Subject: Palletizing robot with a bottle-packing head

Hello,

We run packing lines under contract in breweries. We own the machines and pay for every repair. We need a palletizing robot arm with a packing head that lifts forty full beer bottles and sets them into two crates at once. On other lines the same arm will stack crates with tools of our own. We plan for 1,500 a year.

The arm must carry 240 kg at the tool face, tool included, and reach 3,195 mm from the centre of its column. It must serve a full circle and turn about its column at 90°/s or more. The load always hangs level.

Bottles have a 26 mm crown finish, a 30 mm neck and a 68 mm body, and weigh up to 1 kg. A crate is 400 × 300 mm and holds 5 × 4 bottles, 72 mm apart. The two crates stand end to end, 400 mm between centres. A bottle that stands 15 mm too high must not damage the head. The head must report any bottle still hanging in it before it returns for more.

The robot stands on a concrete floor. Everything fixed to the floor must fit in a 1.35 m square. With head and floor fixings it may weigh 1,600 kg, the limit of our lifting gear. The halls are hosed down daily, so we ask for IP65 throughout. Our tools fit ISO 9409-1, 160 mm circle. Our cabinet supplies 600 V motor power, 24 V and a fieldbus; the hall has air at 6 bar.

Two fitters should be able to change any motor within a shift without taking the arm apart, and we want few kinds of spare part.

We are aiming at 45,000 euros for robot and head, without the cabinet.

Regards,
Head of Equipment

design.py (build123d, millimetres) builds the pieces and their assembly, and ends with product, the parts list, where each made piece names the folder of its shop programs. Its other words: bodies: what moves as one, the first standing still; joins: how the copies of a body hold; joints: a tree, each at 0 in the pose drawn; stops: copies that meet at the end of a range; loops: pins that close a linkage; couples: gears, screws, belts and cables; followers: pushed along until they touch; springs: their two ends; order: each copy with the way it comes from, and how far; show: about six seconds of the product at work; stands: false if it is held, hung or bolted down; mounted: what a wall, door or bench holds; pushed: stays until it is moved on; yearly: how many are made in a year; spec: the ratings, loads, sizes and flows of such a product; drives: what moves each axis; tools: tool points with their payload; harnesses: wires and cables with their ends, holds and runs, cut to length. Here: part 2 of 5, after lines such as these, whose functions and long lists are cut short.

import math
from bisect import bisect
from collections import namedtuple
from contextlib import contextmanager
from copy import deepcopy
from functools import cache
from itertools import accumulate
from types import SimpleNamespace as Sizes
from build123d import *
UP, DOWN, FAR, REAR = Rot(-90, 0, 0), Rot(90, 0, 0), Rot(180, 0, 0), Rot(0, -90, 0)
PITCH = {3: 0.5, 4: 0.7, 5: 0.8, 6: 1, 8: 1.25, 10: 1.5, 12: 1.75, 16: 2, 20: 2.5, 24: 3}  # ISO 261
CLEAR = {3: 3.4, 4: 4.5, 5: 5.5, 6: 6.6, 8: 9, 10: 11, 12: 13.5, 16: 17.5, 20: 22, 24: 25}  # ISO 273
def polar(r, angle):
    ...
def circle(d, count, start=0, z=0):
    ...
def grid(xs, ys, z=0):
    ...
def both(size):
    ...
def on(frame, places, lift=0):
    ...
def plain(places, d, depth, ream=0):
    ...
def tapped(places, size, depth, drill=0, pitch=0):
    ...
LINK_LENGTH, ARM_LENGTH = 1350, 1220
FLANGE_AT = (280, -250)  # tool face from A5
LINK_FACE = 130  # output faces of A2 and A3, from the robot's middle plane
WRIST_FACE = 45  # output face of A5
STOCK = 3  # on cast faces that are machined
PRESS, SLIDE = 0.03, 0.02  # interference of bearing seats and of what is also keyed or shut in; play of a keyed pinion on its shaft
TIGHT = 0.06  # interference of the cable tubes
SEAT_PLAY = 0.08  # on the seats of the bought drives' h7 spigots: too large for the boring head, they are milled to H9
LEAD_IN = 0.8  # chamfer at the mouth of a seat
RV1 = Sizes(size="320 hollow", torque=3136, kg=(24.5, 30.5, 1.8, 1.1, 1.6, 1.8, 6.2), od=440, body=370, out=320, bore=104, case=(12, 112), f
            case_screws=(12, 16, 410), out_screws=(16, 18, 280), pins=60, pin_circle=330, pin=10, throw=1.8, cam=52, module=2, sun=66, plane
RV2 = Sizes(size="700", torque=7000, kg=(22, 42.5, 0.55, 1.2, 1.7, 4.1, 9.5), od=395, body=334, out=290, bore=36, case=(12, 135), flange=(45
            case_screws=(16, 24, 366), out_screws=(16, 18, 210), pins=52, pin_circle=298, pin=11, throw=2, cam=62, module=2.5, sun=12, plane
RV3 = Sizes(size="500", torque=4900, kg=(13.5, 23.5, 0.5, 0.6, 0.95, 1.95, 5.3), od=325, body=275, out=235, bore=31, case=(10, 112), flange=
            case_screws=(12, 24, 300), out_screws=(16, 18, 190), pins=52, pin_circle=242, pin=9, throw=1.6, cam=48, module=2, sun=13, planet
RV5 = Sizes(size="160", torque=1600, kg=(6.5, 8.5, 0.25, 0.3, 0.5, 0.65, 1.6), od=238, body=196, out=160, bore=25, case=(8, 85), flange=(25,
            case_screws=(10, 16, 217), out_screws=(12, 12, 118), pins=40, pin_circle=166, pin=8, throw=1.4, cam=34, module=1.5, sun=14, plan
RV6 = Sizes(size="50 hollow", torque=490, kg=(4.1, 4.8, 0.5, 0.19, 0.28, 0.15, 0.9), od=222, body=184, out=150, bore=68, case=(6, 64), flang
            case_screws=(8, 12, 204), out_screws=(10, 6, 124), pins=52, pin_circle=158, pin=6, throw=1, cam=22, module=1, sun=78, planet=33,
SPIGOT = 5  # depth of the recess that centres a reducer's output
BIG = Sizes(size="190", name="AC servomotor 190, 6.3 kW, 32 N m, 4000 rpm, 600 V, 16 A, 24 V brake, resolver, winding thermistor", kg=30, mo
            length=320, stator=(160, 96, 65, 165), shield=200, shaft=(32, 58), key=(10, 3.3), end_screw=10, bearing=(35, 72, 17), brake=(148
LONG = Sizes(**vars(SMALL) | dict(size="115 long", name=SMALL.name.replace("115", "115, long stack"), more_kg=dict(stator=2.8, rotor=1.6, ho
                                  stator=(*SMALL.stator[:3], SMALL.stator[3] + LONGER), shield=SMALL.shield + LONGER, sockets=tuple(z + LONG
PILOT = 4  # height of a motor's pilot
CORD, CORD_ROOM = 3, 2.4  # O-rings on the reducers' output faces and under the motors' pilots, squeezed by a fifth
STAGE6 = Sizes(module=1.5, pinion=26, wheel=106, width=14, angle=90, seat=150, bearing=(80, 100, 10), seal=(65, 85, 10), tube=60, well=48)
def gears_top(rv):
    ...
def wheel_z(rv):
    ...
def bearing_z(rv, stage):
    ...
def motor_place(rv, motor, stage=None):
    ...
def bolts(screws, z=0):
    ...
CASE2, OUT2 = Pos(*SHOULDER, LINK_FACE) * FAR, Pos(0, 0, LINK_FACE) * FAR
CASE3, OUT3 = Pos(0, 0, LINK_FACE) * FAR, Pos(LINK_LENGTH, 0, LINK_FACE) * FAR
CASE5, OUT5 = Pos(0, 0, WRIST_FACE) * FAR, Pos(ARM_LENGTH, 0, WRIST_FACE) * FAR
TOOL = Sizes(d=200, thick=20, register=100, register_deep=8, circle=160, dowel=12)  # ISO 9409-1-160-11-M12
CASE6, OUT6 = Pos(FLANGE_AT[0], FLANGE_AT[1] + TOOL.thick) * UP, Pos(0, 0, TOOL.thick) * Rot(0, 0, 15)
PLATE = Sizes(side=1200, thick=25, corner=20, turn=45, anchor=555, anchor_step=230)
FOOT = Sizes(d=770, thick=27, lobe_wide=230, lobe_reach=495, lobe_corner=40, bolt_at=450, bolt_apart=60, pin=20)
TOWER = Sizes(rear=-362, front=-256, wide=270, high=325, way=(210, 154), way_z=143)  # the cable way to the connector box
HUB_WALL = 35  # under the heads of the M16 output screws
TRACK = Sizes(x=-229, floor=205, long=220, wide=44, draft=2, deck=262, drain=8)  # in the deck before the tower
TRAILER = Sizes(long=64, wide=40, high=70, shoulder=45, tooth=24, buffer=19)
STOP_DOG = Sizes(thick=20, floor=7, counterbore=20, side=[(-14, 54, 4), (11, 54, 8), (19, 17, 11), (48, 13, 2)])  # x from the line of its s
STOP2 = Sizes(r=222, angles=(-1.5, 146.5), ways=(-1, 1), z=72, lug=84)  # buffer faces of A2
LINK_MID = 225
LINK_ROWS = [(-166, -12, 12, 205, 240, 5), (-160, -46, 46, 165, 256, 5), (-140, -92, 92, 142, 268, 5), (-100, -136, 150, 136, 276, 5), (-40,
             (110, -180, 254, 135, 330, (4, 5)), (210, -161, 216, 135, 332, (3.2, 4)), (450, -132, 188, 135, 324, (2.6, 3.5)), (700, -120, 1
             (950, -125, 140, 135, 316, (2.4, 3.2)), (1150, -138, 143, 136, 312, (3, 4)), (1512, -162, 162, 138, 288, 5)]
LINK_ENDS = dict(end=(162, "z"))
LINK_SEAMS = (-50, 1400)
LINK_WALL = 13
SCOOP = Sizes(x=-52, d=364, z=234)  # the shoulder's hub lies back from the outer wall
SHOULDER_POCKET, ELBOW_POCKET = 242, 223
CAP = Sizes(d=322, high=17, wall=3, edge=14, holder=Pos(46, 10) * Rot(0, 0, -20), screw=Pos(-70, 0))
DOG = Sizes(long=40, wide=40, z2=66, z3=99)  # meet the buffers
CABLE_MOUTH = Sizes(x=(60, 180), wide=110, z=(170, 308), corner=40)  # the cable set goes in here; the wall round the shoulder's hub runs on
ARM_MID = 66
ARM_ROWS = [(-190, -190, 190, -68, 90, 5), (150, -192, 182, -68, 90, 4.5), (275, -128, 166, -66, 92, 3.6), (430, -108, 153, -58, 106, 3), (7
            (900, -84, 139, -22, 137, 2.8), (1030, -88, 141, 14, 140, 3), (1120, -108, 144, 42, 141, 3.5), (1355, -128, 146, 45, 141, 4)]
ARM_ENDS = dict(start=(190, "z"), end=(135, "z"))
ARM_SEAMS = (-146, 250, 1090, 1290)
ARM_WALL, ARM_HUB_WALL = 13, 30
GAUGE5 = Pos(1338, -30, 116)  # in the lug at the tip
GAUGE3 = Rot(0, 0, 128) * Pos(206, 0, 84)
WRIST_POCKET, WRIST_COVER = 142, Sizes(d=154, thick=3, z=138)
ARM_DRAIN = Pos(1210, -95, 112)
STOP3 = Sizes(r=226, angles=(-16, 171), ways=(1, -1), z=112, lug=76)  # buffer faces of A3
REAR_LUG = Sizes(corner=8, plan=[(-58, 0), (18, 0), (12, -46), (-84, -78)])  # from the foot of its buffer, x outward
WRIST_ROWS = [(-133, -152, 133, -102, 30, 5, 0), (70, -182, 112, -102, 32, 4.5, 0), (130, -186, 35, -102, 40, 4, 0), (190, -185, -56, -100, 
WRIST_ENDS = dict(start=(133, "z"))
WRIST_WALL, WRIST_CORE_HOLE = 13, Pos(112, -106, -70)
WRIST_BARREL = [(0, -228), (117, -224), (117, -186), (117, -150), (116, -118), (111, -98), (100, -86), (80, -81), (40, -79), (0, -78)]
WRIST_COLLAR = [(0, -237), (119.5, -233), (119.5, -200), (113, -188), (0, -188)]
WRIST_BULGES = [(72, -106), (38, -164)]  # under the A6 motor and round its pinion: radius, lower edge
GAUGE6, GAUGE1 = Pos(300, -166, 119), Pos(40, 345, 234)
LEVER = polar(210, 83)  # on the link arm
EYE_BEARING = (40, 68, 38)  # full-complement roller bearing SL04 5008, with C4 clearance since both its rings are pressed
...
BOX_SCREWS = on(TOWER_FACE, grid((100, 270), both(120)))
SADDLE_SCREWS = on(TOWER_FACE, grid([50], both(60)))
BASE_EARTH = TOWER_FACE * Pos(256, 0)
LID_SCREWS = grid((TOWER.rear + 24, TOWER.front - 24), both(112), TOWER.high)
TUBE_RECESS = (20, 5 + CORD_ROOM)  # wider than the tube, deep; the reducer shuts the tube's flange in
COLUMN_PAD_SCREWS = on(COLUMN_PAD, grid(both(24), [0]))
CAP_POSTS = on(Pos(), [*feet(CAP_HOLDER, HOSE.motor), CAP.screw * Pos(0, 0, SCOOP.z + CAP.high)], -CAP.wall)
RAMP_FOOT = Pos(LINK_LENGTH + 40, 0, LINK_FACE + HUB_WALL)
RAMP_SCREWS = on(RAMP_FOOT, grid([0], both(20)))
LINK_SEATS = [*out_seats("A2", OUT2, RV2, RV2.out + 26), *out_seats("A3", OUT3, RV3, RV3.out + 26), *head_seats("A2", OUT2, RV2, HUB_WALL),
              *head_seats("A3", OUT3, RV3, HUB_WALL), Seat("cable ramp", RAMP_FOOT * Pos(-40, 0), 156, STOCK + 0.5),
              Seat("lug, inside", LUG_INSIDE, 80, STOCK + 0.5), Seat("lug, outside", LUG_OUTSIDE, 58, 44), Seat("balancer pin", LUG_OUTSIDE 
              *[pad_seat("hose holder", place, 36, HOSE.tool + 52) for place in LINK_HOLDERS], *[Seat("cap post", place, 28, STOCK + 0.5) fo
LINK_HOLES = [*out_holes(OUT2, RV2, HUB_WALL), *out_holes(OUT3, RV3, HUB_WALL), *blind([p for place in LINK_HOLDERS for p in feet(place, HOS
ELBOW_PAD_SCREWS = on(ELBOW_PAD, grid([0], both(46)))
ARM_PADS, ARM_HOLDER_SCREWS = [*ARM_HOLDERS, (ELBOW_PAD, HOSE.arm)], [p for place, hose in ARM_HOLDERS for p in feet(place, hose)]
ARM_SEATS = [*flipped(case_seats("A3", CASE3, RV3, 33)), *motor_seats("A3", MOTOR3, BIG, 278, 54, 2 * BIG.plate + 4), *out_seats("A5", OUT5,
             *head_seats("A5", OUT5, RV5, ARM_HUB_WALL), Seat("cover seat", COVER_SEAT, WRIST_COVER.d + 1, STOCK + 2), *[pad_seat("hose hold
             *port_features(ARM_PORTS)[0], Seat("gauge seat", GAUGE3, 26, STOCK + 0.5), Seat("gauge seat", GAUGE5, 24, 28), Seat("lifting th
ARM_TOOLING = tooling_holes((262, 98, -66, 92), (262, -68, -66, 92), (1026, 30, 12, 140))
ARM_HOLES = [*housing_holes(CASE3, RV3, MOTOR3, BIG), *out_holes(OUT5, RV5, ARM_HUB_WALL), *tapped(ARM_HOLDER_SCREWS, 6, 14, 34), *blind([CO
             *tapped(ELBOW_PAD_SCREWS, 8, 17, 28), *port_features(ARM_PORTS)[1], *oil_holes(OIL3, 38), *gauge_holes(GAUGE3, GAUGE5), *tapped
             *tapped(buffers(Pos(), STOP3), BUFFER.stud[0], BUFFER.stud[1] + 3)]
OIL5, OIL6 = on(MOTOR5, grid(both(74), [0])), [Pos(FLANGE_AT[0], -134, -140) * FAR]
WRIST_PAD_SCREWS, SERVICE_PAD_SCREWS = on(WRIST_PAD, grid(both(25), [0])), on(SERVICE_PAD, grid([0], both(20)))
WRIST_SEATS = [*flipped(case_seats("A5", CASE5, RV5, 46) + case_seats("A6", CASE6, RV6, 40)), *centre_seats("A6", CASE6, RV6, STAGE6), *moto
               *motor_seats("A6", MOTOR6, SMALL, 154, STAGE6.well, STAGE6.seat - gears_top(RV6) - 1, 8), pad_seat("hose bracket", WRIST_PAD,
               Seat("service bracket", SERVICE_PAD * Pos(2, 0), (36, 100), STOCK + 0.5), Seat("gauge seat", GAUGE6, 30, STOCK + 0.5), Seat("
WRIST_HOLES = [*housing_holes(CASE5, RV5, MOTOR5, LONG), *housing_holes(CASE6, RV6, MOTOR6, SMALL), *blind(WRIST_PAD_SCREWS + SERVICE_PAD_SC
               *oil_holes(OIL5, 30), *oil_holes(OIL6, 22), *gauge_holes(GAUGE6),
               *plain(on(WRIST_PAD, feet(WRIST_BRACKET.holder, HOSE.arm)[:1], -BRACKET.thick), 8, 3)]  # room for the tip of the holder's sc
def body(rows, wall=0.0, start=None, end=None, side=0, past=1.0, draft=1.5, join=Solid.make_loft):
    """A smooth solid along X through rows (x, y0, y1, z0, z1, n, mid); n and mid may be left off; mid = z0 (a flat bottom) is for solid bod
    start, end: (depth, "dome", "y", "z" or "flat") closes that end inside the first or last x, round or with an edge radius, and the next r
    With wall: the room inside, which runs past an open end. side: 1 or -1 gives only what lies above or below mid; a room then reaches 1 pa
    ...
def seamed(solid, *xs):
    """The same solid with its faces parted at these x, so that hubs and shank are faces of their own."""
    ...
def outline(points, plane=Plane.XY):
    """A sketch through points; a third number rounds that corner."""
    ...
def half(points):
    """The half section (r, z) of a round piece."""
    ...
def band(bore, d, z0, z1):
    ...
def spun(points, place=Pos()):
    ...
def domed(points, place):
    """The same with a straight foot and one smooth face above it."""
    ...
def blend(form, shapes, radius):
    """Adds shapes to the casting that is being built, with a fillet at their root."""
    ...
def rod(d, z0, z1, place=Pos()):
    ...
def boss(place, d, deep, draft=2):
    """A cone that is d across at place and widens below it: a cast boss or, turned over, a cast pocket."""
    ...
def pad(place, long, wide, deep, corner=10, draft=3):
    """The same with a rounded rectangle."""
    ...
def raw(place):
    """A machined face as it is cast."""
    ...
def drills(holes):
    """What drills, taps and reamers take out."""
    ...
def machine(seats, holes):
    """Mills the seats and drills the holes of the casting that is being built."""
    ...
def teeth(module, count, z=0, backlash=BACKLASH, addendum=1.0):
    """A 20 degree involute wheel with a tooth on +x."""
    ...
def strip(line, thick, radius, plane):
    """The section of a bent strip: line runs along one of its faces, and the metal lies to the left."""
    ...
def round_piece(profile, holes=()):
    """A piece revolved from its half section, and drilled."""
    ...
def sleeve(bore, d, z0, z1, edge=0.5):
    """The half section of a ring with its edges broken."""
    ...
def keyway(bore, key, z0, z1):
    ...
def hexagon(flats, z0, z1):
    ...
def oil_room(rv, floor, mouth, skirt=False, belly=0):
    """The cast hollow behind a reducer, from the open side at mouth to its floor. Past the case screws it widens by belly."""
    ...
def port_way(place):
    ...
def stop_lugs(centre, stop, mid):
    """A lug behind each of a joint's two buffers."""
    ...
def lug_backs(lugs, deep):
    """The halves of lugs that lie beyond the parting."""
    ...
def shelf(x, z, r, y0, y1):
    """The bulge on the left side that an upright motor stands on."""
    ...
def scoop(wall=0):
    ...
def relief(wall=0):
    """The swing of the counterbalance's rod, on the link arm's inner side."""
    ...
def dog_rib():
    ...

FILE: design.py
@cache
def link_form():
    with BuildPart() as form:
        add(seamed(body([(*row, LINK_MID) for row in LINK_ROWS], **LINK_ENDS), *LINK_SEAMS))
        for out, rv in ((OUT2, RV2), (OUT3, RV3)):
            add(boss(raw(out * Pos(0, 0, SPIGOT)), rv.out + 18, 85, draft=3))
        for x, z in ((STOP2.r, DOG.z2), (LINK_LENGTH - STOP3.r, DOG.z3)):
            blend(form, pad(Pos(x, 0, z) * FAR, DOG.long, DOG.wide, 145 - z, corner=6), 4)
        blend(form, dog_rib(), 3)
        blend(form, [pad(raw(place), 36, HOSE.tool + 52, 50, corner=16, draft=8) for place in LINK_HOLDERS], 3)
        add([scoop(), relief()], mode=Mode.SUBTRACT)
        add([boss(raw(LUG_INSIDE), 70, 24, draft=10), *[boss(raw(place), 26, 30, draft=1) for place in CAP_POSTS]])
        add(spun([(0, -40), (15, -40), (17, STOCK), (25, STOCK), (27, 60), (0, 60)], LUG_OUTSIDE), mode=Mode.SUBTRACT)
    return form.part


def link_openings(less=0):
    return [boss(Pos(x, 0, top), d - less, top - LINK_FACE - HUB_WALL - STOCK, draft=1.1) for x, d, top in ((0, SHOULDER_POCKET, 265), (LINK_LENGTH, ELBOW_POCKET, 332))]


@cache
def link_room(**how):
    with BuildPart() as room:
        add(seamed(body([(*row, LINK_MID) for row in LINK_ROWS[3:]], LINK_WALL, **LINK_ENDS, **how), *LINK_SEAMS))
        (x0, x1), y, (z0, z1), r = CABLE_MOUTH.x, CABLE_MOUTH.wide / 2, CABLE_MOUTH.z, CABLE_MOUTH.corner
        mouth = Solid.extrude(outline([(-y, z0), (y, z0), (y, z1, r), (-y, z1, r)], Plane.YZ.offset(x0)).face(), (x1 - x0, 0, 0))
        for metal in (scoop(LINK_WALL) - mouth, scoop(), relief(LINK_WALL + 2), rod(76, 100, 400, Pos(*LEVER))):
            add(metal, mode=Mode.SUBTRACT)
        add([rod(rv.out + 14, 100, LINK_FACE + HUB_WALL + 8, Pos(x, 0)) for x, rv in ((0, RV2), (LINK_LENGTH, RV3))], mode=Mode.SUBTRACT)
        add([rod(22, -24, 0, p) for place in LINK_HOLDERS for p in feet(place, HOSE.tool)], mode=Mode.SUBTRACT)
        add(link_openings())
        add([boss(raw(place), 20, 100, draft=2) for place in CAP_POSTS], mode=Mode.SUBTRACT)
    return room.solids().sort_by(SortBy.VOLUME)[-1]


def make_link_arm():
    with BuildPart() as link:
        add(link_form())
        add(link_room(), mode=Mode.SUBTRACT)
        machine(LINK_SEATS, LINK_HOLES)
    return link.part


def rear_lug():
    """The lug of the rear A3 buffer stands out from the arm's rim, and runs back into it by a ramp."""
    high = STOP3.z + BUFFER.d / 2
    lug = Solid.extrude_taper(outline([(*point, REAR_LUG.corner) for point in REAR_LUG.plan]).face(), (0, 0, ARM_MID - high), -BUFFER.lean)
    return Rot(0, 0, STOP3.angles[1]) * Pos(STOP3.r, -BUFFER.high, high) * lug


@cache
def arm_form():
    wrist = Pos(ARM_LENGTH, 0)
    with BuildPart() as form:
        add(seamed(body([(*row, ARM_MID) for row in ARM_ROWS], **ARM_ENDS), *ARM_SEAMS))
        add(boss(wrist * Pos(0, 0, WRIST_FACE - 5), 340, 80, draft=25), mode=Mode.SUBTRACT)  # room for the wrist to swing
        add(boss(raw(OUT5 * Pos(0, 0, SPIGOT)), RV5.out + 24, 22, draft=10))
        add(boss(raw(MOTOR3), 268, 60, draft=25))
        add([boss(raw(place), PORT.d + 4, 30, draft=15) for place in ARM_PORTS])
        add([pad(raw(place), 34, hose + 54, place.position.Z - ARM_MID, corner=16, draft=4) for place, hose in ARM_PADS])
        add(spun([(0, -68), (32, -68, 8), (34, -50), (29, 14, 12), (0, 14)], GAUGE5))
        lugs = [stop_lugs(Pos(), STOP3, ARM_MID)[0], rear_lug(), pad(raw(GAUGE3) * Pos(-14, 0), 62, 34, GAUGE3.position.Z + STOCK - ARM_MID, corner=15)]
        add(lugs + lug_backs(lugs[1:], 60))
        floor = WRIST_FACE + ARM_HUB_WALL + STOCK
        top = WRIST_COVER.z + STOCK
        add(spun([(0, top), (12, top), (16, floor), (WRIST_POCKET / 2, floor), (WRIST_POCKET / 2 + 3, 160), (0, 160)], wrist), mode=Mode.SUBTRACT)
    return form.part


@cache
def arm_rooms(**how):
    """The hollow arm; the A3 oil room."""
    with BuildPart() as room:
        add(seamed(body([(*row, ARM_MID) for row in ARM_ROWS], ARM_WALL, **ARM_ENDS, **how), *ARM_SEAMS))
        wrist = Pos(ARM_LENGTH, 0)
        for metal in (rod(RV3.body + 18, -200, 200), rod(RV3.od + 70, 23, 200), rod(372, -100, WRIST_FACE + 14, wrist), rod(WRIST_POCKET + 28, 0, 200, wrist),
                      rod(52, -38, 60, ARM_DRAIN), rod(50, -20, 60, GAUGE5)):
            add(metal, mode=Mode.SUBTRACT)
        add([rod(PORT.d, -20, 10, place) for place in ARM_PORTS], mode=Mode.SUBTRACT)
        add([rod(24, -30, 0, p) for p in ELBOW_PAD_SCREWS + ARM_HOLDER_SCREWS], mode=Mode.SUBTRACT)
        add([port_way(place) for place in ARM_PORTS])
    return room.part, spun(oil_room(RV3, room_floor(RV3, BIG), 0, skirt=True), CASE3)


def make_arm():
    with BuildPart() as arm:
        add(arm_form())
        add(arm_rooms(), mode=Mode.SUBTRACT)
        machine(ARM_SEATS, ARM_TOOLING + ARM_HOLES)
    return arm.part


@cache
def wrist_form():
    with BuildPart() as form:
        add(body(WRIST_ROWS, **WRIST_ENDS))
        blend(form, domed(WRIST_BARREL, Pos(FLANGE_AT[0], 0) * UP), 6)
        add(spun(WRIST_COLLAR, Pos(FLANGE_AT[0], 0) * UP))
        add(boss(Pos(0, 0, WRIST_FACE - 10), RV5.od + 18, WRIST_FACE - 12, draft=4))
        add([boss(raw(MOTOR5), 184, 40, draft=25), pad(raw(WRIST_CLAMP), 36, 66, 50)])
        x, y, z = MOTOR6.position
        for k, bulge in enumerate(WRIST_BULGES):
            add(shelf(x, z, *bulge, y + STOCK - 10 * k))
        add([pad(raw(WRIST_PAD), 78, 30, 100, corner=14), boss(raw(GAUGE6), 24, 14, draft=15), boss(raw(OIL6[0]), 30, 14, draft=15)])
        lug = pad(raw(SERVICE_PAD) * Pos(-10, 0), 42, 66, SERVICE_PAD.position.Z + STOCK)
        add([lug, *lug_backs([lug], 40)])
    return form.part


@cache
def wrist_rooms():
    """The hollow neck, and the oil rooms of A6 and A5."""
    with BuildPart() as neck:
        add(body(WRIST_ROWS, WRIST_WALL, **WRIST_ENDS))
        for metal in (rod(RV5.body + 22, -200, 200), rod(RV5.od + 20, -38, 200), rod(RV6.od + 18, -50, bearing_z(RV6, STAGE6) + 10, CASE6), rod(STAGE6.bearing[1] + 50, -50, 250, CASE6),
                      rod(STAGE6.well + 24, -80, 0, MOTOR6)):
            add(metal, mode=Mode.SUBTRACT)
        split(bisect_by=Plane((30, -30, 0), z_dir=(4, -5, 0)))
        add(boss(WRIST_CORE_HOLE, 64, 70))
    with BuildPart() as room:
        add(spun(oil_room(RV6, bearing_z(RV6, STAGE6), -50, skirt=True, belly=13), CASE6))
        r = STAGE6.seal[0] / 2 + 3.5
        add(spun([(0, 50), (r, 50), (r, STAGE6.seat + 50), (0, STAGE6.seat + 52)], CASE6))
        add(rod(STAGE6.well - 2 * STOCK, -62, -14, MOTOR6))
    return neck.part, room.part, spun(oil_room(RV5, room_floor(RV5, LONG), -20, skirt=True), CASE5)


def make_wrist_frame():
    with BuildPart() as wrist:
        add(wrist_form())
        add(wrist_rooms(), mode=Mode.SUBTRACT)
        machine(WRIST_SEATS, WRIST_HOLES)
    return wrist.part


# ================================================================ reducers (bought)
def ratio(rv):
    return 1 + rv.planet / rv.sun * rv.pins


def cranks(rv, start=0):
    return circle(rv.module * (rv.sun + rv.planet), 3, start)


def main_bearing(rv):
    """Bore, outside and width of the two angular-contact bearings."""
    return rv.out - 6, rv.body - 14, min(rv.discs[0] - rv.case[0] - 9, rv.case[1] - rv.discs[1] - 2)


def disc_width(rv):
    return (rv.discs[1] - rv.discs[0]) / 2 - 1


def wheel_key(rv):
    return (12, 3.3) if rv.hub > 100 else (8, 2.3)


def make_reducer_case(rv):
    r, seat, groove = rv.body / 2 - 0.015, main_bearing(rv)[1] / 2, rv.flange[1] + 12
    with BuildPart() as case:
        revolve(half([(seat, rv.case[0]), (r - 1, rv.case[0]), (r, rv.case[0] + 1), (r, rv.flange[0]), (rv.od / 2 - 1, rv.flange[0]), (rv.od / 2, rv.flange[0] + 1), (rv.od / 2, rv.flange[1]),
                      (r, rv.flange[1]), (r, rv.case[1] - 2), (r - 1, rv.case[1]), (seat, rv.case[1]), (seat, rv.discs[1]), (rv.pin_circle / 2, rv.discs[1]),
                      (rv.pin_circle / 2, rv.discs[0]), (seat, rv.discs[0])]), Axis.Z)
        revolve(band(rv.body - 4.8, rv.od, groove - 2, groove + 2), Axis.Z, mode=Mode.SUBTRACT)
        add([rod(rv.pin, rv.discs[0] + 0.5, rv.discs[1] - 0.5, place) for place in circle(rv.pin_circle, rv.pins)])
        add([rod(CLEAR[rv.case_screws[0]], *rv.flange, place) for place in bolts(rv.case_screws)], mode=Mode.SUBTRACT)
    return case.part


def make_reducer_carrier(rv):
    """The output flange and the hold flange, tied by three posts that pass through the discs."""
    (bore, _, wide), (z0, z1), r = main_bearing(rv), rv.discs, rv.out / 2 - 0.015
    size = rv.out_screws[0]
    with BuildPart() as carrier:
        revolve(half([(rv.bore / 2, 0), (r - 1, 0), (r, 1), (r, z0 - wide), (bore / 2, z0 - wide), (bore / 2, z0), (rv.bore / 2, z0)]), Axis.Z)
        revolve(half([(rv.bore / 2, z1), (bore / 2, z1), (bore / 2, z1 + wide), (r, z1 + wide), (r, rv.length), (rv.bore / 2, rv.length)]), Axis.Z)
        add([rod(rv.cam - 2 * rv.throw - 1, z0, z1, place) for place in cranks(rv, 60)])
        add([rod(0.6 * rv.cam + 0.06, 0.75 * z0, rv.length, place) for place in cranks(rv)], mode=Mode.SUBTRACT)
        add([rod(size, 0, 1.8 * size + 1, place) for place in bolts(rv.out_screws)], mode=Mode.SUBTRACT)
    return carrier.part


def make_cycloid_disc(rv):
    """One lobe fewer than the case has pins."""
    def flank(t):
        way = Vector(polar(rv.pin_circle / 2, t)) - Vector(polar(rv.throw * rv.pins, rv.pins * t))
        return Vector(polar(rv.pin_circle / 2, t)) - Vector(polar(rv.throw, rv.pins * t)) - way.normalized() * (rv.pin / 2 + 0.12)

    lobe, shares = 360 / (rv.pins - 1), ((-0.1, 0, 0.1), (0.1, 0.18, 0.28), (0.28, 0.5, 0.72), (0.72, 0.82, 0.9))
    rim = Wire([Edge.make_three_point_arc(*[flank((k + s) * lobe) for s in arc]) for k in range(rv.pins - 1) for arc in shares])
    with BuildPart() as disc:
        extrude(Face(rim), disc_width(rv), dir=(0, 0, 1))
        add([rod(rv.cam + 0.08, 0, rv.length, place) for place in cranks(rv) + cranks(rv, 60)] + [rod(rv.bore + 2 * rv.throw + 2, 0, rv.length)], mode=Mode.SUBTRACT)
    return disc.part


def make_crankshaft(rv):
    """Two eccentrics half a turn apart, and the spur gear of the first stage."""
    middle = sum(rv.discs) / 2
    with BuildPart() as crank:
        add(rod(0.6 * rv.cam, 0.75 * rv.discs[0] + 0.2, rv.length + 3))
        add([rod(rv.cam, rv.discs[0] + 0.2, middle - 0.4, Pos(rv.throw, 0)), rod(rv.cam, middle + 0.4, rv.discs[1] - 0.2, Pos(-rv.throw, 0))])
        extrude(teeth(rv.module, rv.planet, rv.length + 2, addendum=0.75), rv.gears, dir=(0, 0, 1))
    return crank.part


def make_input_gear(rv, motor):
    top, end, (shaft, long) = gears_top(rv), motor_place(rv, motor).position.Z, motor.shaft
    with BuildPart() as gear:
        extrude(teeth(rv.module, rv.sun, rv.length + 1, addendum=0.9), rv.gears + 3, dir=(0, 0, 1))
        add(rod(shaft + 15, top + 2, end))
        add([rod(shaft, end - long - 0.5, end), keyway(shaft, motor.key, end - long, end), rod(CLEAR[motor.end_screw], 0, end)], mode=Mode.SUBTRACT)
    return gear.part


def make_centre_gear(rv, stage):
    """The hollow sun gear, with the seats of the spur wheel and of its bearing."""
    z, (wide, high) = wheel_z(rv), wheel_key(rv)
    with BuildPart() as gear:
        extrude(teeth(rv.module, rv.sun, rv.length + 1, addendum=0.9), rv.gears + 2, dir=(0, 0, 1))
        add([rod(rv.hub + 12, gears_top(rv) + 1, z), rod(rv.hub, z, bearing_z(rv, stage) + stage.bearing[2]), keyway(rv.hub, (wide, high - 0.3), z, z + stage.width - 2)])
        add(rod(rv.bore, 0, 2 * z), mode=Mode.SUBTRACT)
    return gear.part


def make_outer_ring(bore, d, wide):
    lip, ball = (bore + d) / 4 + (d - bore) / 14, min((d - bore) / 4, wide / 2)
    with BuildPart() as ring:
        revolve(half(sleeve(2 * lip, d, 0, wide, 0.4)), Axis.Z)
        revolve(band(bore, (bore + d) / 2 + ball + 0.06, wide / 2 - ball / 2 - 0.03, wide / 2 + ball / 2 + 0.03), Axis.Z, mode=Mode.SUBTRACT)
    return ring.part


def make_inner_ring(bore, d, wide):
    """With its row of rolling elements as one band."""
    lip, ball = (bore + d) / 4 - (d - bore) / 14, min((d - bore) / 4, wide / 2)
    with BuildPart() as ring:
        revolve(half(sleeve(bore, 2 * lip, 0, wide, 0.4)), Axis.Z)
        revolve(band(2 * lip - 1, (bore + d) / 2 + ball, wide / 2 - ball / 2, wide / 2 + ball / 2), Axis.Z)
    return ring.part


def make_lip_seal(bore, d, wide, bite=0):
    """DIN 3760 A; the open side faces the oil at +z. bite: the share of its section by which the shaft spreads the lip."""
    shape = [(0.25, 0), (1, 0), (1, 1), (0.76, 1), (0.72, 0.28), (0.36, 0.28), (0.36, 0.95), (0.2, 0.95), (-bite, 0.76), (-bite, 0.68), (0.2, 0.28)]
    return round_piece([(bore / 2 + a * (d - bore) / 2, b * wide) for a, b in shape])


def make_o_ring(bore, cord):
    with BuildPart() as ring:
        Torus((bore + cord) / 2, cord / 2)
    return ring.part


def make_case_ring(d, cord):
    """An O-ring that the bore d squeezes by a fifth; its section is an octagon."""
    root = d - 1.6 * cord
    return round_piece(sleeve(root, root + 2 * cord, -cord / 2, cord / 2, 0.3 * cord))


# ================================================================ servomotors (bought), insides
def motor_section(m, z):
    with BuildSketch(Plane.XY.offset(z)) as square:
        Rectangle(m.body, m.body)
        Rectangle(m.corner, m.corner, rotation=45, mode=Mode.INTERSECT)
        fillet(square.vertices(), 6)
    return square.sketch


def motor_bearings(m):
    return 11, m.shield + 1


def motor_seal(m):
    return m.bearing[0], m.bearing[0] + (17 if m.bearing[0] > 30 else 15), 7


def brake_z(m):
    return m.shield + m.bearing[2] + 3


def resolver_z(m):
    return brake_z(m) + m.brake[1] + 6


def make_motor_housing(m):
    bore, d, wide = m.bearing
    with BuildPart() as housing:
        with BuildSketch():
            RectangleRounded(m.flange, m.flange, m.flange / 8)
        extrude(amount=m.plate)
        extrude(motor_section(m, m.plate), m.shield - m.plate)
        revolve(half(sleeve(m.pilot - 24, m.pilot - 0.02, -PILOT, 1)), Axis.Z)
        for z in m.stator[2:]:  # seams of the stator pack
            extrude(motor_section(m, z) - offset(motor_section(m, z), -1, mode=Mode.PRIVATE), 1.5, mode=Mode.SUBTRACT)
        add([rod(m.stator[0], 13 + wide, m.shield), rod(d, 11, 13 + wide), rod(motor_seal(m)[1], 0, 11)], mode=Mode.SUBTRACT)
        add([rod(CLEAR[m.screws[0]], 0, m.plate, place) for place in bolts(m.screws)], mode=Mode.SUBTRACT)
    return housing.part


def make_motor_stator(m):
    d, bore, z0, z1 = m.stator
    head = m.shield - z1 - 6
    return round_piece([(bore / 2, z0), (bore / 2 + 3, z0), (bore / 2 + 3, z0 - head), (d / 2 - 6, z0 - head), (d / 2 - 6, z0), (d / 2, z0),
                        (d / 2, z1), (d / 2 - 6, z1), (d / 2 - 6, z1 + head), (bore / 2 + 3, z1 + head), (bore / 2 + 3, z1), (bore / 2, z1)])

def make_motor_rotor(m):
    (shaft, long), (bore, _, wide), (front, rear) = m.shaft, m.bearing, motor_bearings(m)
    with BuildPart() as rotor:
        revolve(half([(0, -long), (shaft / 2 - 1, -long), (shaft / 2, 1 - long), (shaft / 2, 0), (bore / 2, 0), (bore / 2, front + wide), (bore / 2 + 3, front + wide),
                      (bore / 2 + 3, m.stator[2]), (m.stator[1] / 2 - 0.8, m.stator[2]), (m.stator[1] / 2 - 0.8, m.stator[3]), (bore / 2 + 3, m.stator[3]), (bore / 2 + 3, rear),
                      (bore / 2, rear), (bore / 2, resolver_z(m)), (bore / 4, resolver_z(m)), (bore / 4, resolver_z(m) + m.resolver[1]), (0, resolver_z(m) + m.resolver[1])]), Axis.Z)
        add(keyway(shaft, (m.key[0], m.key[1] - 0.3), 5 - long, -5))
        add(rod(m.end_screw, -long, 2.6 * m.end_screw - long), mode=Mode.SUBTRACT)
    return rotor.part


def make_motor_shield(m):
    with BuildPart() as shield:
        extrude(motor_section(m, m.shield), brake_z(m) - m.shield)
        add([rod(m.bearing[1], m.shield, brake_z(m) - 2), rod(m.bearing[1] - 10, 0, m.length)], mode=Mode.SUBTRACT)
    return shield.part


def make_motor_cover(m):
    with BuildPart() as cover:
        extrude(motor_section(m, brake_z(m)), m.length - brake_z(m))
        chamfer(cover.faces().sort_by(Axis.Z)[-1].edges(), 4)
        chamfer(cover.faces().sort_by(Axis.Z)[0].edges(), 1)
        add([rod(m.stator[0], brake_z(m), m.length - 6), rod(0.6 * m.body, m.length - 2, m.length)], mode=Mode.SUBTRACT)
        revolve(band(m.resolver[0], m.resolver[0] + 8, resolver_z(m), m.length - 6), Axis.Z)
    return cover.part


def make_brake_body(m):
    """Coil, springs and armature plate; it stands on the rear shield."""
    (d, high), z = m.brake, brake_z(m)
    return round_piece([(d / 2 - 8, z), (d / 2, z), (d / 2, z + high), (m.bearing[0] / 2 + 4, z + high), (m.bearing[0] / 2 + 4, z + high / 5 + 0.3), (d / 2 - 8, z + high / 5 + 0.3)])


def make_brake_disc(m):
    return round_piece(sleeve(m.bearing[0], m.brake[0] - 22, brake_z(m) + 0.15, brake_z(m) + 0.15 + m.brake[1] / 5))


def make_resolver_stator(m):
    return round_piece(sleeve(0.6 * m.resolver[0] + 0.6, m.resolver[0], resolver_z(m), resolver_z(m) + m.resolver[1]))


def make_resolver_rotor(m):
    return round_piece(sleeve(m.bearing[0] / 2, 0.6 * m.resolver[0], resolver_z(m), resolver_z(m) + m.resolver[1]))


def socket_mouth(m):
    return Pos(m.plug + 8, 0, m.plug) * Rot(0, 90, 0)


def make_motor_socket(m):
    """An angled M23 or M17 receptacle that swivels on the cover."""
    with BuildPart() as socket:
        Box(m.plug + 3, m.plug + 3, 1.5 * m.plug + 2, align=(Align.CENTER, Align.CENTER, Align.MIN))
        chamfer(socket.edges().group_by(Axis.Z)[-1], 3)
        add(rod(m.plug, -m.plug, 0, socket_mouth(m)))
        add(spun(sleeve(m.plug - 6, m.plug - 3, -12, 1), socket_mouth(m)), mode=Mode.SUBTRACT)
    return socket.part


# ================================================================ spur stages, cable tubes and tool flange
END_WASHER = {10: (40, 4), 6: (24, 3)}


def wheel_profile(rv, stage):
    """The blank: a flat web, and a hub that reaches the bearing's inner ring; it closes round the keyway and keeps clear of the outer ring."""
    tip, bore, hub, w = stage.module * (stage.wheel / 2 + 1), (rv.hub - PRESS) / 2, sum(stage.bearing[:2]) / 4 + 0.5, stage.width
    return [(bore + 0.5, w + 6), (hub, w + 6), (hub, w), (tip, w), (tip, 0), (bore + 0.5, 0), (bore, 0.5), (bore, w + 5.5)]


def make_spur_wheel(rv, stage):
    with BuildPart() as wheel:
        extrude(teeth(stage.module, stage.wheel), stage.width + 6, dir=(0, 0, 1))
        revolve(half([(r + 1 if r > rv.hub / 2 + 9 else r, z) for r, z in wheel_profile(rv, stage)]), Axis.Z, mode=Mode.INTERSECT)
        add(keyway(rv.hub, wheel_key(rv), 0, stage.width + 6), mode=Mode.SUBTRACT)
    return wheel.part


def pinion_length(rv, stage):
    return stage.seat - wheel_z(rv) + 1


def pinion_profile(rv, stage, motor):
    """The blank; z = 0 lies on the shoulder of the motor's shaft."""
    tip, hub, bore = stage.module * (stage.pinion / 2 + 1), stage.module * (stage.pinion / 2 - 1.25) - 0.6, (motor.shaft[0] + SLIDE) / 2
    end, floor, recess = -pinion_length(rv, stage), -motor.shaft[1] - 1, END_WASHER[motor.end_screw][0] / 2 + 1
    return [(bore + 0.5, 0), (hub - 0.5, 0), (hub, -0.5), (hub, end + stage.width + 2), (tip, end + stage.width + 2), (tip, end), (recess, end), (recess, floor), (bore, floor), (bore, -0.5)]


def make_pinion(rv, stage, motor):
    long, profile = pinion_length(rv, stage), pinion_profile(rv, stage, motor)
    tip = max(r for r, _ in profile)
    with BuildPart() as pinion:
        extrude(teeth(stage.module, stage.pinion, -long), long, dir=(0, 0, 1))
        revolve(half([(r + (r == tip), z) for r, z in profile]), Axis.Z, mode=Mode.INTERSECT)
        add(keyway(motor.shaft[0], motor.key, -long, 0), mode=Mode.SUBTRACT)
    return pinion.part


def make_end_washer(size):
    return round_piece(sleeve(CLEAR[size], END_WASHER[size][0], 0, END_WASHER[size][1], 0.3))


def cable_tube_profile(stage):
    r, bore, top, flange = stage.seal[0] / 2, stage.tube / 2, stage.seat - 4, (stage.seal[0] + TUBE_RECESS[0] + TIGHT) / 2
    return [(bore + 1, top), (r - 0.8, top), (r, top - 2.5), (r, -CORD_ROOM), (flange, -CORD_ROOM), (flange, 0.5 - TUBE_RECESS[1]), (flange - 0.5, -TUBE_RECESS[1]), (bore + 3, -TUBE_RECESS[1]), (bore, 3 - TUBE_RECESS[1]), (bore, top - 1)]


def make_cable_tube(stage):
    return round_piece(cable_tube_profile(stage))


FLANGE_HEADS = 11  # counterbores of the output screws
FLANGE_PROFILE = [(RV6.out / 2 + 0.5, SPIGOT - 1), (RV6.out / 2 + 8, SPIGOT - 1), (RV6.out / 2 + 8, 0), (TOOL.d / 2 - 1, 0), (TOOL.d / 2, -1), (TOOL.d / 2, 1 - TOOL.thick), (TOOL.d / 2 - 1, -TOOL.thick),
                  (TOOL.register / 2 + 1, -TOOL.thick), (TOOL.register / 2, 1 - TOOL.thick), (TOOL.register / 2, TOOL.register_deep - TOOL.thick), (STAGE6.tube / 2 + 3, TOOL.register_deep - TOOL.thick),
                  (STAGE6.tube / 2 + 3, -TUBE_RECESS[1]), ((STAGE6.seal[0] + TUBE_RECESS[0]) / 2, -TUBE_RECESS[1]), ((STAGE6.seal[0] + TUBE_RECESS[0]) / 2, 0), ((RV6.out + SEAT_PLAY) / 2, 0), ((RV6.out + SEAT_PLAY) / 2, SPIGOT - 1.5)]
TOOL_THREADS = [place * FAR for place in circle(TOOL.circle, 12, 90)]  # the first is the dowel's
TOOL_SCREWS = [place for place in TOOL_THREADS if abs(place.position.Y) < TOOL.circle / 3]
FLANGE_HOLES = [*plain(bolts(RV6.out_screws), CLEAR[10], TOOL.thick + 1), *tapped(on(OUT6.inverse(), TOOL_THREADS[1:]), 12, TOOL.thick + 8, TOOL.thick + 11),
                *plain(on(OUT6.inverse(), TOOL_THREADS[:1]), TOOL.dowel - 0.2, 13, TOOL.dowel)]


def make_tool_flange():
    with BuildPart() as flange:
        revolve(half(FLANGE_PROFILE), Axis.Z)
        add([rod(18, -TOOL.thick, FLANGE_HEADS - TOOL.thick, place) for place in bolts(RV6.out_screws)], mode=Mode.SUBTRACT)
        add(drills(FLANGE_HOLES), mode=Mode.SUBTRACT)
    return flange.part


# ================================================================ trailing stop of A1
DOG_SCREW_X, DOG_SCREW_Y = polar(RV1.case_screws[2] / 2, 180 / RV1.case_screws[1])
DOG_FACE = Pos(DOG_SCREW_X, 0, RV1.flange[0]) * FAR  # on the reducer's case, at the column's front
DOG_SEATS = grid([0], both(DOG_SCREW_Y), STOP_DOG.floor)
DOG_HOLES = plain(DOG_SEATS, CLEAR[RV1.case_screws[0]], STOP_DOG.floor + 1)


def dog_outline():
    return outline(STOP_DOG.side + [(x, -y, r) for x, y, r in STOP_DOG.side[::-1]])


def make_stop_dog():
    with BuildPart() as dog:
        extrude(dog_outline(), STOP_DOG.thick, dir=(0, 0, 1))
        add([rod(STOP_DOG.counterbore, 0, STOP_DOG.thick, place) for place in DOG_SEATS], mode=Mode.SUBTRACT)
        add(drills(DOG_HOLES), mode=Mode.SUBTRACT)
    return dog.part


TRAILER_ENDS = [Pos(side * TRAILER.long / 2, 0, TRAILER.buffer) * Rot(0, side * 90, 0) for side in both(1)]
TRAILER_HOLES = tapped(TRAILER_ENDS, BUFFER.stud[0], BUFFER.stud[1] + 3)
TRAILER_TRAVEL = (TRACK.long - TRAILER.long) / 2 - BUFFER.high


def make_stop_slide():
    """The tooth stands outside the reducer's flange; under load the shoulder behind it bears up against the dog."""
    with BuildPart() as slide:
        with BuildSketch():
            Rectangle(TRAILER.long, TRAILER.wide)
        extrude(amount=TRAILER.shoulder)
        with BuildSketch():
            with Locations((0, (TRAILER.wide - TRAILER.tooth) / 2)):
                Rectangle(TRAILER.tooth, TRAILER.tooth)
        extrude(amount=TRAILER.high)
        add(drills(TRAILER_HOLES), mode=Mode.SUBTRACT)
    return slide.part


# ================================================================ counterbalance
def eye_outline(d, long):
    with BuildSketch() as eye:
        Circle(d / 2)
        Rectangle(long, EYE.neck, align=(Align.MIN, Align.CENTER))
        fillet([v for v in eye.vertices() if abs(abs(v.Y) - EYE.neck / 2) < 0.01 and v.X < long - 1], 12)
    return eye.sketch


def eye_holes(long):
    deep = long - EYE_BEARING[1] / 2
    return tapped([Pos(long, 0) * Rot(0, 90, 0)], CYLINDER.thread, deep + 8, deep + 12, 2)


def make_eye(d, long):
    with BuildPart() as eye:
        extrude(eye_outline(d, long), EYE.thick / 2, both=True)
        Hole((EYE_BEARING[1] - PRESS) / 2)
        chamfer(eye.edges().filter_by(GeomType.CIRCLE).filter_by(lambda e: e.is_closed), LEAD_IN)
        add(drills(eye_holes(long)), mode=Mode.SUBTRACT)
    return eye.part


BARREL_END_PROFILE = [(0, CYLINDER.cap[1] + CYLINDER.spigot), (CYLINDER.bore / 2 - 1, CYLINDER.cap[1] + CYLINDER.spigot), (CYLINDER.bore / 2 - 0.05, CYLINDER.cap[1] + CYLINDER.spigot - 1),
                      (CYLINDER.bore / 2 - 0.05, CYLINDER.cap[1]), (CYLINDER.d / 2 - VEE.deep, CYLINDER.cap[1]), (CYLINDER.d / 2, CYLINDER.cap[1] - VEE.side), (CYLINDER.d / 2, CYLINDER.cap[0] + 4),
                      (CYLINDER.d / 2 - 4, CYLINDER.cap[0]), (CYLINDER.thread / 2, CYLINDER.cap[0]), (CYLINDER.thread / 2, CYLINDER.cap[0] - EYE.grip + 1.5),
                      (CYLINDER.thread / 2 - 1.5, CYLINDER.cap[0] - EYE.grip), (0, CYLINDER.cap[0] - EYE.grip)]
BARREL_END_HOLES = plain([Pos(0, -24, CYLINDER.cap[1] + CYLINDER.spigot)], 4, 28)  # vents the room behind the piston
BARREL_HOLES = tapped(bolts(CYLINDER.screws, CYLINDER.head[0]), CYLINDER.screws[0], 18)
RELIEF = 4.15  # width of the groove at the end of a turned thread


def thread_relief(size, pitch, shoulder, way):
    """(root diameter, from, to) of the groove beside a shoulder."""
    return size - 1.5 * pitch, *sorted((shoulder, shoulder + way * (RELIEF if pitch > 1.5 else 3)))


def grooved(profile, grooves, holes=()):
    """A turned piece with grooves (root diameter, from, to)."""
    with BuildPart() as piece:
        add(round_piece(profile, holes))
        for root, z0, z1 in grooves:
            revolve(band(root, root + 14, z0, z1), Axis.Z, mode=Mode.SUBTRACT)
    return piece.part


BARREL_END_GROOVES = [thread_relief(CYLINDER.thread, 2, CYLINDER.cap[0], -1)]


def make_barrel_end():
    return grooved(BARREL_END_PROFILE, BARREL_END_GROOVES, BARREL_END_HOLES)


def barrel_profile(bore):
    """The mouth has a lead-in of 1 in 3 for the seals."""
    mouth, low, high = CYLINDER.bore / 2 + 1, CYLINDER.cap[1], CYLINDER.head[0]
    return [(mouth, high), (CYLINDER.d / 2, high), (CYLINDER.d / 2, low + VEE.side), (CYLINDER.d / 2 - VEE.deep, low), (bore / 2, low), (bore / 2, high - 3 * (mouth - bore / 2))]


def make_barrel():
    return round_piece(barrel_profile(CYLINDER.bore), BARREL_HOLES)


ACCUMULATOR_PORTS = [Pos(x, 0, CYLINDER.head[0]) * FAR for x in both(CYLINDER.port)]
PASSAGE_ENDS = [Pos(side * CYLINDER.head_size[0] / 2, 0, CYLINDER.passage) * Rot(0, side * 90, 0) for side in both(1)]
GAUGE_PORT = Pos(CYLINDER.gauge, CYLINDER.head_size[1] / 2, CYLINDER.passage) * UP * Rot(0, 0, -90)
MANIFOLD_HOLES = [*tapped(PASSAGE_ENDS, 16, 15, 102, 1.5), *tapped(ACCUMULATOR_PORTS, 18, 14.5, 20, 1.5), *tapped([GAUGE_PORT], 13.16, 14, 42, 1.337),  # M18 x 1.5 and G1/4 ports
                  *plain(bolts(CYLINDER.screws, CYLINDER.head[1]), CLEAR[8], CYLINDER.head[1] - CYLINDER.head[0] + 1)]


def manifold_outline():
    with BuildSketch(Plane.XY.offset(CYLINDER.head[0])) as block:
        RectangleRounded(*CYLINDER.head_size, 33)
    return block.sketch


MANIFOLD_STEP = CYLINDER.passage - 8


def make_manifold():
    """The bore is wider at the passages, so that their edges don't cut the gland's O-rings on the way in."""
    r, mouth, (low, high) = CYLINDER.bore / 2, CYLINDER.mouth / 2, CYLINDER.head
    with BuildPart() as manifold:
        extrude(manifold_outline(), high - low)
        with BuildSketch(Plane.XY.offset(high)):
            Rectangle(*CYLINDER.head_size)
            Rectangle(2 * HEAD_RELIEF.x, CYLINDER.head_size[1], mode=Mode.SUBTRACT)
        extrude(amount=HEAD_RELIEF.z - high, mode=Mode.SUBTRACT)
        revolve(half([(0, low), (r + LEAD_IN, low), (r, low + LEAD_IN), (r, MANIFOLD_STEP - LEAD_IN), (r + LEAD_IN, MANIFOLD_STEP), (mouth, MANIFOLD_STEP),
                      (mouth, high - LEAD_IN), (mouth + LEAD_IN, high), (0, high)]), Axis.Z, mode=Mode.SUBTRACT)
        add(drills(MANIFOLD_HOLES), mode=Mode.SUBTRACT)
    return manifold.part


ROD_SEAL = (CYLINDER.rod, 42, 7)
GLAND_FACE, GLAND_END, SEAL_SEAT = CYLINDER.head[1] + CYLINDER.flange, CYLINDER.head[0] - 12, CYLINDER.head[1] - 12
GLAND_PROFILE = [(CYLINDER.rod / 2 + 0.6, GLAND_FACE + 12), (BELLOWS.cuff / 2 - 0.5, GLAND_FACE + 12), (BELLOWS.cuff / 2, GLAND_FACE + 11.5), (BELLOWS.cuff / 2, GLAND_FACE), (CYLINDER.d / 2 - 1, GLAND_FACE), (CYLINDER.d / 2, GLAND_FACE - 1),
                 (CYLINDER.d / 2, CYLINDER.head[1]), (CYLINDER.mouth / 2 - 0.03, CYLINDER.head[1]), (CYLINDER.mouth / 2 - 0.03, CYLINDER.passage + 10),
                 (CYLINDER.bore / 2 - 0.03, CYLINDER.passage + 8), (CYLINDER.bore / 2 - 0.03, GLAND_END + 1), (CYLINDER.bore / 2 - 1, GLAND_END),
                 (ROD_SEAL[1] / 2 + 1, GLAND_END), (ROD_SEAL[1] / 2, GLAND_END + 2), (ROD_SEAL[1] / 2, SEAL_SEAT), (CYLINDER.rod / 2 + 0.04, SEAL_SEAT), (CYLINDER.rod / 2 + 0.04, GLAND_FACE + 11.4)]
GLAND_RINGS = (GLAND_END + 6, CYLINDER.passage - 13, CYLINDER.passage + 16)
GLAND_GROOVES = [(d - 2 * CORD_ROOM, z - RELIEF / 2, z + RELIEF / 2) for z, d in zip(GLAND_RINGS, (CYLINDER.bore, CYLINDER.bore, CYLINDER.mouth))]
GLAND_HOLES = [*plain([Pos(CYLINDER.bore / 2, 0, CYLINDER.passage) * Rot(0, 90, 0)], 12, CYLINDER.bore + 1), *plain(bolts(CYLINDER.screws, GLAND_FACE), CLEAR[8], CYLINDER.flange + 1)]


def make_gland():
    return grooved(GLAND_PROFILE, GLAND_GROOVES, GLAND_HOLES)


# Rod and piston: z = 0 is the middle of the rod's eye.
ROD_ENDS = (PISTON.long - PISTON.behind, -EYE.rod[1])
ROD_PROFILE = [(0, ROD_ENDS[1] + EYE.grip), (CYLINDER.thread / 2 - 1.5, ROD_ENDS[1] + EYE.grip), (CYLINDER.thread / 2, ROD_ENDS[1] + EYE.grip - 1.5), (CYLINDER.thread / 2, ROD_ENDS[1]),
               (CYLINDER.rod / 2 - 1, ROD_ENDS[1]), (CYLINDER.rod / 2, ROD_ENDS[1] - 3), (CYLINDER.rod / 2, ROD_ENDS[0]), (CYLINDER.thread / 2, ROD_ENDS[0]),
               (CYLINDER.thread / 2, -PISTON.behind), (CYLINDER.thread / 2 - 1.5, -1 - PISTON.behind), (0, -1 - PISTON.behind)]
ROD_GROOVES = [thread_relief(CYLINDER.thread, 2, z, way) for z, way in zip(ROD_ENDS, both(1))]
PISTON_FACE = ROD_ENDS[0] - PISTON.nose[1]
PISTON_PROFILE = [(PISTON.ring_seat / 2 + 0.4, ROD_ENDS[0]), (PISTON.nose[0] / 2 - LEAD_IN, ROD_ENDS[0]), (PISTON.nose[0] / 2, ROD_ENDS[0] - LEAD_IN), (PISTON.nose[0] / 2, PISTON_FACE),
                  *sleeve(CYLINDER.thread, CYLINDER.bore - 0.1, -PISTON.behind, PISTON_FACE, LEAD_IN)[1:5], (CYLINDER.thread / 2, -PISTON.behind),
                  (CYLINDER.thread / 2, ROD_ENDS[0] - 4), (PISTON.ring_seat / 2, ROD_ENDS[0] - 4), (PISTON.ring_seat / 2, ROD_ENDS[0] - 0.8)]  # an O-ring in the rod's relief seals the thread
PISTON_GROOVE = (PISTON.seal[0], *[(PISTON_FACE - PISTON.behind + wide) / 2 for wide in both(PISTON.seal[1])])


def make_piston_rod():
    return grooved(ROD_PROFILE, ROD_GROOVES)


def make_piston():
    return grooved(PISTON_PROFILE, [PISTON_GROOVE])


def make_piston_seal():
    """At its free size: the barrel squeezes it by 15 %."""
    return round_piece(sleeve(PISTON_GROOVE[0], CYLINDER.bore + 1.8, PISTON_GROOVE[1] + 0.7, PISTON_GROOVE[2] - 0.7, 1.8))


PIN_LONG, PIN_HEAD = PIN_GRIP + EYE_BEARING[2], 8
PIN_PROFILE = [(0, PIN_HEAD), (24, PIN_HEAD), (25, PIN_HEAD - 1), (25, 0), ((EYE_BEARING[0] + PRESS) / 2, 0), ((EYE_BEARING[0] + PRESS) / 2, 1.5 - PIN_LONG), (EYE_BEARING[0] / 2 - 0.8, -PIN_LONG), (0, -PIN_LONG)]
CIRCLIPS = {16: (15.2, 1, 2.2, 3.7), 40: (37.5, 1.75, 4.4, 6)}  # DIN 471: groove, thickness, widest, lugs
PIN_GROOVE = (CIRCLIPS[40][0], -LUG_THICK - EYE_BEARING[2] - CIRCLIPS[40][1] - 0.1, -LUG_THICK - EYE_BEARING[2])
PIN_HOLES = tapped([Pos(0, 0, PIN_HEAD)], 16, 20, PIN_HEAD + PIN_LONG + 1)  # a thread for the puller, and the way for the screw that keeps the rear pin


def make_balancer_pin():
    return grooved(PIN_PROFILE, [PIN_GROOVE], PIN_HOLES)


def make_circlip(shaft):
    root, thick, wide, lug = CIRCLIPS[shaft]
    with BuildPart() as clip:
        with BuildSketch():
            with Locations((0, -wide / 4)):
                Circle(root / 2 + 0.75 * wide)
            with Locations(grid(both(0.7 * lug), [root / 2 + 0.35 * lug])):
                Circle(0.55 * lug)
                Circle(0.22 * lug, mode=Mode.SUBTRACT)
            Circle(root / 2, mode=Mode.SUBTRACT)
            Rectangle(0.45 * lug, shaft, align=(Align.CENTER, Align.MIN), mode=Mode.SUBTRACT)
        extrude(amount=thick)
    return clip.part


def make_accumulator():
    """A welded shell; the diaphragm parts the oil from the nitrogen."""
    r, z0, z1 = ACCUMULATOR.d / 2, ACCUMULATOR.neck, ACCUMULATOR.neck + ACCUMULATOR.long
    middle = (z0 + z1) / 2
    with BuildPart() as shell:
        revolve(half([(0, -12), (9, -12), (9, 0), (16, 0), (16, z0), (r, z0 + 10, 46), (r, z1 - 10, 46), (14, z1), (14, z1 + 12), (0, z1 + 12)]), Axis.Z)
        add(hexagon(41, 0, 18))
        revolve(half([(0, -12), (5, -12), (5, z0 + 8), (r - 8, z0 + 16, 40), (r - 8, middle - 2), (0, middle - 2)]), Axis.Z, mode=Mode.SUBTRACT)
        revolve(half([(0, middle + 2), (r - 8, middle + 2), (r - 8, z1 - 16, 40), (0, z1 - 8)]), Axis.Z, mode=Mode.SUBTRACT)
        add(hexagon(6, z1 + 6, z1 + 12), mode=Mode.SUBTRACT)
    return shell.part


def make_pressure_gauge():
    with BuildPart() as gauge:
        revolve(half([(0, -11), (6.58, -11), (6.58, 8), (31, 8), (31, 32), (34, 32), (34, 38), (28.5, 38), (28.5, 34), (30, 34), (30, 33), (0, 33)]), Axis.Z)
        add(hexagon(17, 0, 8))
        add([rod(5, 33, 36), Rot(0, 0, 70) * Pos(-8, -0.9, 35) * Solid.make_box(32, 1.8, 1)])
    return gauge.part


def make_gauge_dial():
    with BuildPart() as dial:
        revolve(band(5, 60, 33, 34), Axis.Z)
        with BuildSketch(Plane.XY.offset(34)):
            with PolarLocations(25, 17, -45, 270, endpoint=True):
                Rectangle(5, 0.8)
        extrude(amount=-0.3, mode=Mode.SUBTRACT)
    return dial.part


def make_bellows(long):
    """From its cuff on the gland to its cuff on the rod."""
    step, w = (long - 36) / (2 * BELLOWS.folds), BELLOWS.wall
    folds = [((BELLOWS.d if k % 2 else BELLOWS.root) / 2, 16 + k * step) for k in range(2 * BELLOWS.folds + 1)]
    gland, rod_cuff = [BELLOWS.stretch * d / 2 + w for d in (BELLOWS.cuff, CYLINDER.rod)]
    across = BELLOWS.skin * math.hypot((BELLOWS.d - BELLOWS.root) / 2, step) / step
    outside = [(gland, 0, w), (gland, 12, w), *[(r, z, across) for r, z in folds], (rod_cuff, long - 10, w), (rod_cuff, long, w)]
    return round_piece([(r, z) for r, z, _ in outside] + [(r - thick, z) for r, z, thick in outside[::-1]])


# ================================================================ floor plate, connector box, covers and brackets
ANCHORS = [Rot(0, 0, PLATE.turn + 90 * k) * Pos(PLATE.anchor - dx, PLATE.anchor - dy) for k in range(4) for dx, dy in ((0, 0), (PLATE.anchor_step, 0), (0, PLATE.anchor_step))]
PLATE_HOLES = [*tapped(on(Pos(), FOOT_BOLTS, -FOOT.thick), 24, PLATE.thick + 7, PLATE.thick + 12), *plain(FOOT_PINS, FOOT.pin - 0.5, PLATE.thick + 3, FOOT.pin), *plain(ANCHORS, CLEAR[20], PLATE.thick + 1)]


def make_floor_plate():
    with BuildPart() as plate:
        with BuildSketch():
            RectangleRounded(PLATE.side, PLATE.side, PLATE.corner, rotation=PLATE.turn)
        extrude(amount=-PLATE.thick)
        add(drills(PLATE_HOLES), mode=Mode.SUBTRACT)
    return plate.part


def through(places, size, thick):
    """Tapped holes through sheet."""
    return tapped(places, size, thick + 2.5 * PITCH[size], thick + 4.5 * PITCH[size])


def clinched(places, size, thick):
    """Holes for self-clinching nuts, which sit on the sheet's other face."""
    return plain(places, CLINCH[size][0], thick + 1)


def pierce(places, d, thick):
    """Holes that the laser cuts, in sheet that lies on the places."""
    add([rod(d, 0, thick, place) for place in places], mode=Mode.SUBTRACT)


TRAY_HOLES = clinched(on(PANEL, PANEL_SCREWS), 5, BOX.thick)


def make_connector_box():
    t, bend, y = BOX.thick, BOX.thick + BOX.radius, BOX.wide / 2
    with BuildPart() as box:
        extrude(strip([(TOWER.rear - 250, -y), (TOWER.rear, -y), (TOWER.rear, y), (TOWER.rear - 250, y)], t, BOX.radius, Plane.XY.offset(BOX.bottom)), TOWER.high - BOX.bottom, dir=(0, 0, 1))
        split(bisect_by=Plane(PANEL).offset(-bend - 1), keep=Keep.BOTTOM)
        lip = Solid.extrude(strip([(y, -bend - 1), (y, 0), (y - BOX.lip, 0)], t, BOX.radius, Plane.XZ.offset(10)).face(), (0, 24 - BOX.panel, 0))
        add([PANEL * lip, PANEL * lip.mirror(Plane.YZ)])
        with BuildSketch(Plane(TOWER_FACE * Pos(TOWER.way_z, 0))):
            RectangleRounded(TOWER.way[1] + 4, TOWER.way[0], 6)
        extrude(amount=t, mode=Mode.SUBTRACT)
        pierce([*BOX_SCREWS, *SADDLE_SCREWS, BASE_EARTH], CLEAR[6], t)
        add(drills(TRAY_HOLES), mode=Mode.SUBTRACT)
    return box.part


STANDOFFS = [place * Pos(0, 0, -BOARD.stand) for place in on(BOARD_AT, BOARD.screws)]
PANEL_HOLES = [*clinched([p for place in HOUSINGS for p in on(place, HOUSING.screws, BOX.thick)], 4, BOX.thick), *plain([p * FAR for p in STANDOFFS], 4.2, BOX.thick + 1),
               *plain([p * FAR for p in EARTH_STUDS], 6, BOX.thick + 1)]


def make_connector_panel():
    floor = Vector(polar(BOX.floor, BOX.lean - 90))
    with BuildPart() as panel:
        extrude(strip([(floor.X - BOX.panel, floor.Y), (-BOX.panel, 0), (-2, 0)], BOX.thick, BOX.radius, Plane.YZ), BOX.wide / 2, both=True)
        with BuildSketch():
            with Locations(HOUSINGS):
                RectangleRounded(*HOUSING.cut, 2)
        extrude(amount=BOX.thick, mode=Mode.SUBTRACT)
        pierce([DATA_SOCKET, AIR_SOCKET, *BLANKS], 20.5, BOX.thick)
        pierce(PANEL_SCREWS, CLEAR[5], BOX.thick)
        add(drills(PANEL_HOLES), mode=Mode.SUBTRACT)
    return panel.part


def make_box_lid():
    rear, y = TOWER.rear - BOX.deep - 6, BOX.wide / 2
    side = [(rear, y, 4), (TOWER.rear + 4, y, 4), (TOWER.rear + 50, TOWER.wide / 2, 10), (TOWER.front, TOWER.wide / 2, 14)]
    with BuildPart() as lid:
        extrude(outline(side + [(x, -y, r) for x, y, r in side[::-1]], Plane.XY.offset(TOWER.high)), BOX.thick, dir=(0, 0, 1))
        pierce(LID_SCREWS, CLEAR[6], BOX.thick)
    return lid.part


SADDLE_HOLDERS = list(zip(on(Pos(), SADDLE.holders, SADDLE.top), (HOSE.arch, HOSE.arch, HOSE.air)))
SADDLE_HOLES = clinched([p for place, hose in SADDLE_HOLDERS for p in feet(place, hose)], 6, SADDLE.thick)


def make_cable_saddle():
    x = TOWER.rear - BOX.thick
    with BuildPart() as saddle:
        extrude(strip([(x, BOX.bottom + 2), (x, SADDLE.top - SADDLE.thick), (x + SADDLE.long, SADDLE.top - SADDLE.thick)], SADDLE.thick, SADDLE.thick, Plane.XZ), SADDLE.wide / 2, both=True)
        pierce(on(Pos(), SADDLE_SCREWS, BOX.thick), CLEAR[6], SADDLE.thick)
        add(drills(SADDLE_HOLES), mode=Mode.SUBTRACT)
    return saddle.part


def make_resolver_board():
    with BuildPart() as board:
        with BuildSketch():
            Rectangle(BOARD.long, BOARD.wide)
            with Locations(BOARD.screws):
                Circle(1.6, mode=Mode.SUBTRACT)
        extrude(amount=BOARD.thick)
    return board.part


def cap_dome(wall=0):
    r, top = CAP.d / 2 - wall, SCOOP.z + 0.5 * (wall == 0) - wall
    return spun([(0, top), (r, top), (r - 0.3, SCOOP.z + CAP.high - wall, CAP.edge - wall), (0, SCOOP.z + CAP.high - wall)])


def make_shoulder_cap():
    with BuildPart() as cap:
        add(cap_dome())
        add(cap_dome(CAP.wall), mode=Mode.SUBTRACT)
        add(boss(Pos(SCOOP.x, 0, SCOOP.z + 30), SCOOP.d - 5, 40, draft=1), mode=Mode.INTERSECT)
        pierce(CAP_POSTS, 7, CAP.wall)
    return cap.part


def make_wrist_cover():
    with BuildPart() as cover:
        revolve(band(CLEAR[6], WRIST_COVER.d, 0, WRIST_COVER.thick), Axis.Z)
    return cover.part


COLUMN_BRACKET_HOLES = through(feet(COLUMN_BRACKET.tool, HOSE.tool) + feet(COLUMN_BRACKET.motor, HOSE.motor), 6, BRACKET.thick)
ELBOW_BRACKET_HOLES = through(feet(ELBOW_BRACKET.tool, HOSE.tool) + feet(ELBOW_BRACKET.motor, HOSE.motor), 6, BRACKET.thick)
WRIST_BRACKET_HOLES = through(feet(WRIST_BRACKET.holder, HOSE.arm), 6, BRACKET.thick)
SERVICE_BRACKET_HOLES = through(feet(SERVICE_BRACKET.holder, HOSE.arch), 6, BRACKET.thick)
RAMP_HOLDER = Pos(-22, 0, RAMP.high) * Rot(0, -RAMP.slope, 0) * Pos(18 - RAMP.long, 0)
RAMP_HOLES = clinched(feet(RAMP_HOLDER, HOSE.motor), 6, RAMP.thick)


def make_column_bracket():
    with BuildPart() as bracket:
        extrude(strip(COLUMN_BRACKET.line, BRACKET.thick, BRACKET.radius, Plane.YZ), COLUMN_BRACKET.wide / 2, both=True)
        pierce(on(COLUMN_PAD.inverse(), COLUMN_PAD_SCREWS), CLEAR[10], BRACKET.thick)
        add(drills(COLUMN_BRACKET_HOLES), mode=Mode.SUBTRACT)
    return bracket.part


def make_elbow_bracket():
    with BuildPart() as bracket:
        extrude(strip(ELBOW_BRACKET.line, BRACKET.thick, BRACKET.radius, Plane.YZ), ELBOW_BRACKET.wide / 2, both=True)
        pierce(on(ELBOW_PAD.inverse(), ELBOW_PAD_SCREWS), CLEAR[8], BRACKET.thick)
        add(drills(ELBOW_BRACKET_HOLES), mode=Mode.SUBTRACT)
    return bracket.part


def make_cable_ramp():
    x, drop = -22, Vector(polar(RAMP.long, RAMP.slope))
    with BuildPart() as ramp:
        extrude(strip([(x - drop.X, RAMP.high - drop.Y), (x, RAMP.high), (x, RAMP.thick), (x + RAMP.foot, RAMP.thick)][::-1], RAMP.thick, RAMP.thick, Plane.XZ), RAMP.wide / 2, both=True)
        pierce(on(RAMP_FOOT.inverse(), RAMP_SCREWS), CLEAR[6], RAMP.thick)
        add(drills(RAMP_HOLES), mode=Mode.SUBTRACT)
    return ramp.part


def make_wear_strip():
    """Keeps the conduit off the arm as the wrist swings it to and fro."""
    with BuildPart() as wear_strip:
        with BuildSketch():
            RectangleRounded(HOLDER.wide, HOSE.tool + 2 * HOLDER.screw + 20, 10)
        extrude(amount=HOLDER.foot)
        pierce(feet(Pos(), HOSE.tool), CLEAR[6], HOLDER.foot)
    return wear_strip.part


def make_wrist_bracket():
    with BuildPart() as bracket:
        extrude(outline(WRIST_BRACKET.outline), BRACKET.thick, dir=(0, 0, 1))
        pierce(on(WRIST_PAD.inverse(), WRIST_PAD_SCREWS), CLEAR[8], BRACKET.thick)
        add(drills(WRIST_BRACKET_HOLES), mode=Mode.SUBTRACT)
    return bracket.part


def make_service_bracket():
    with BuildPart() as bracket:
        extrude(outline(SERVICE_BRACKET.outline), BRACKET.thick, dir=(0, 0, 1))
        pierce(on(SERVICE_PAD.inverse(), SERVICE_PAD_SCREWS), CLEAR[8], BRACKET.thick)
        pierce(on(SERVICE_BRACKET.unit, SERVICE.screws, -BRACKET.thick), CLEAR[6], BRACKET.thick)
        add(drills(SERVICE_BRACKET_HOLES), mode=Mode.SUBTRACT)
    return bracket.part
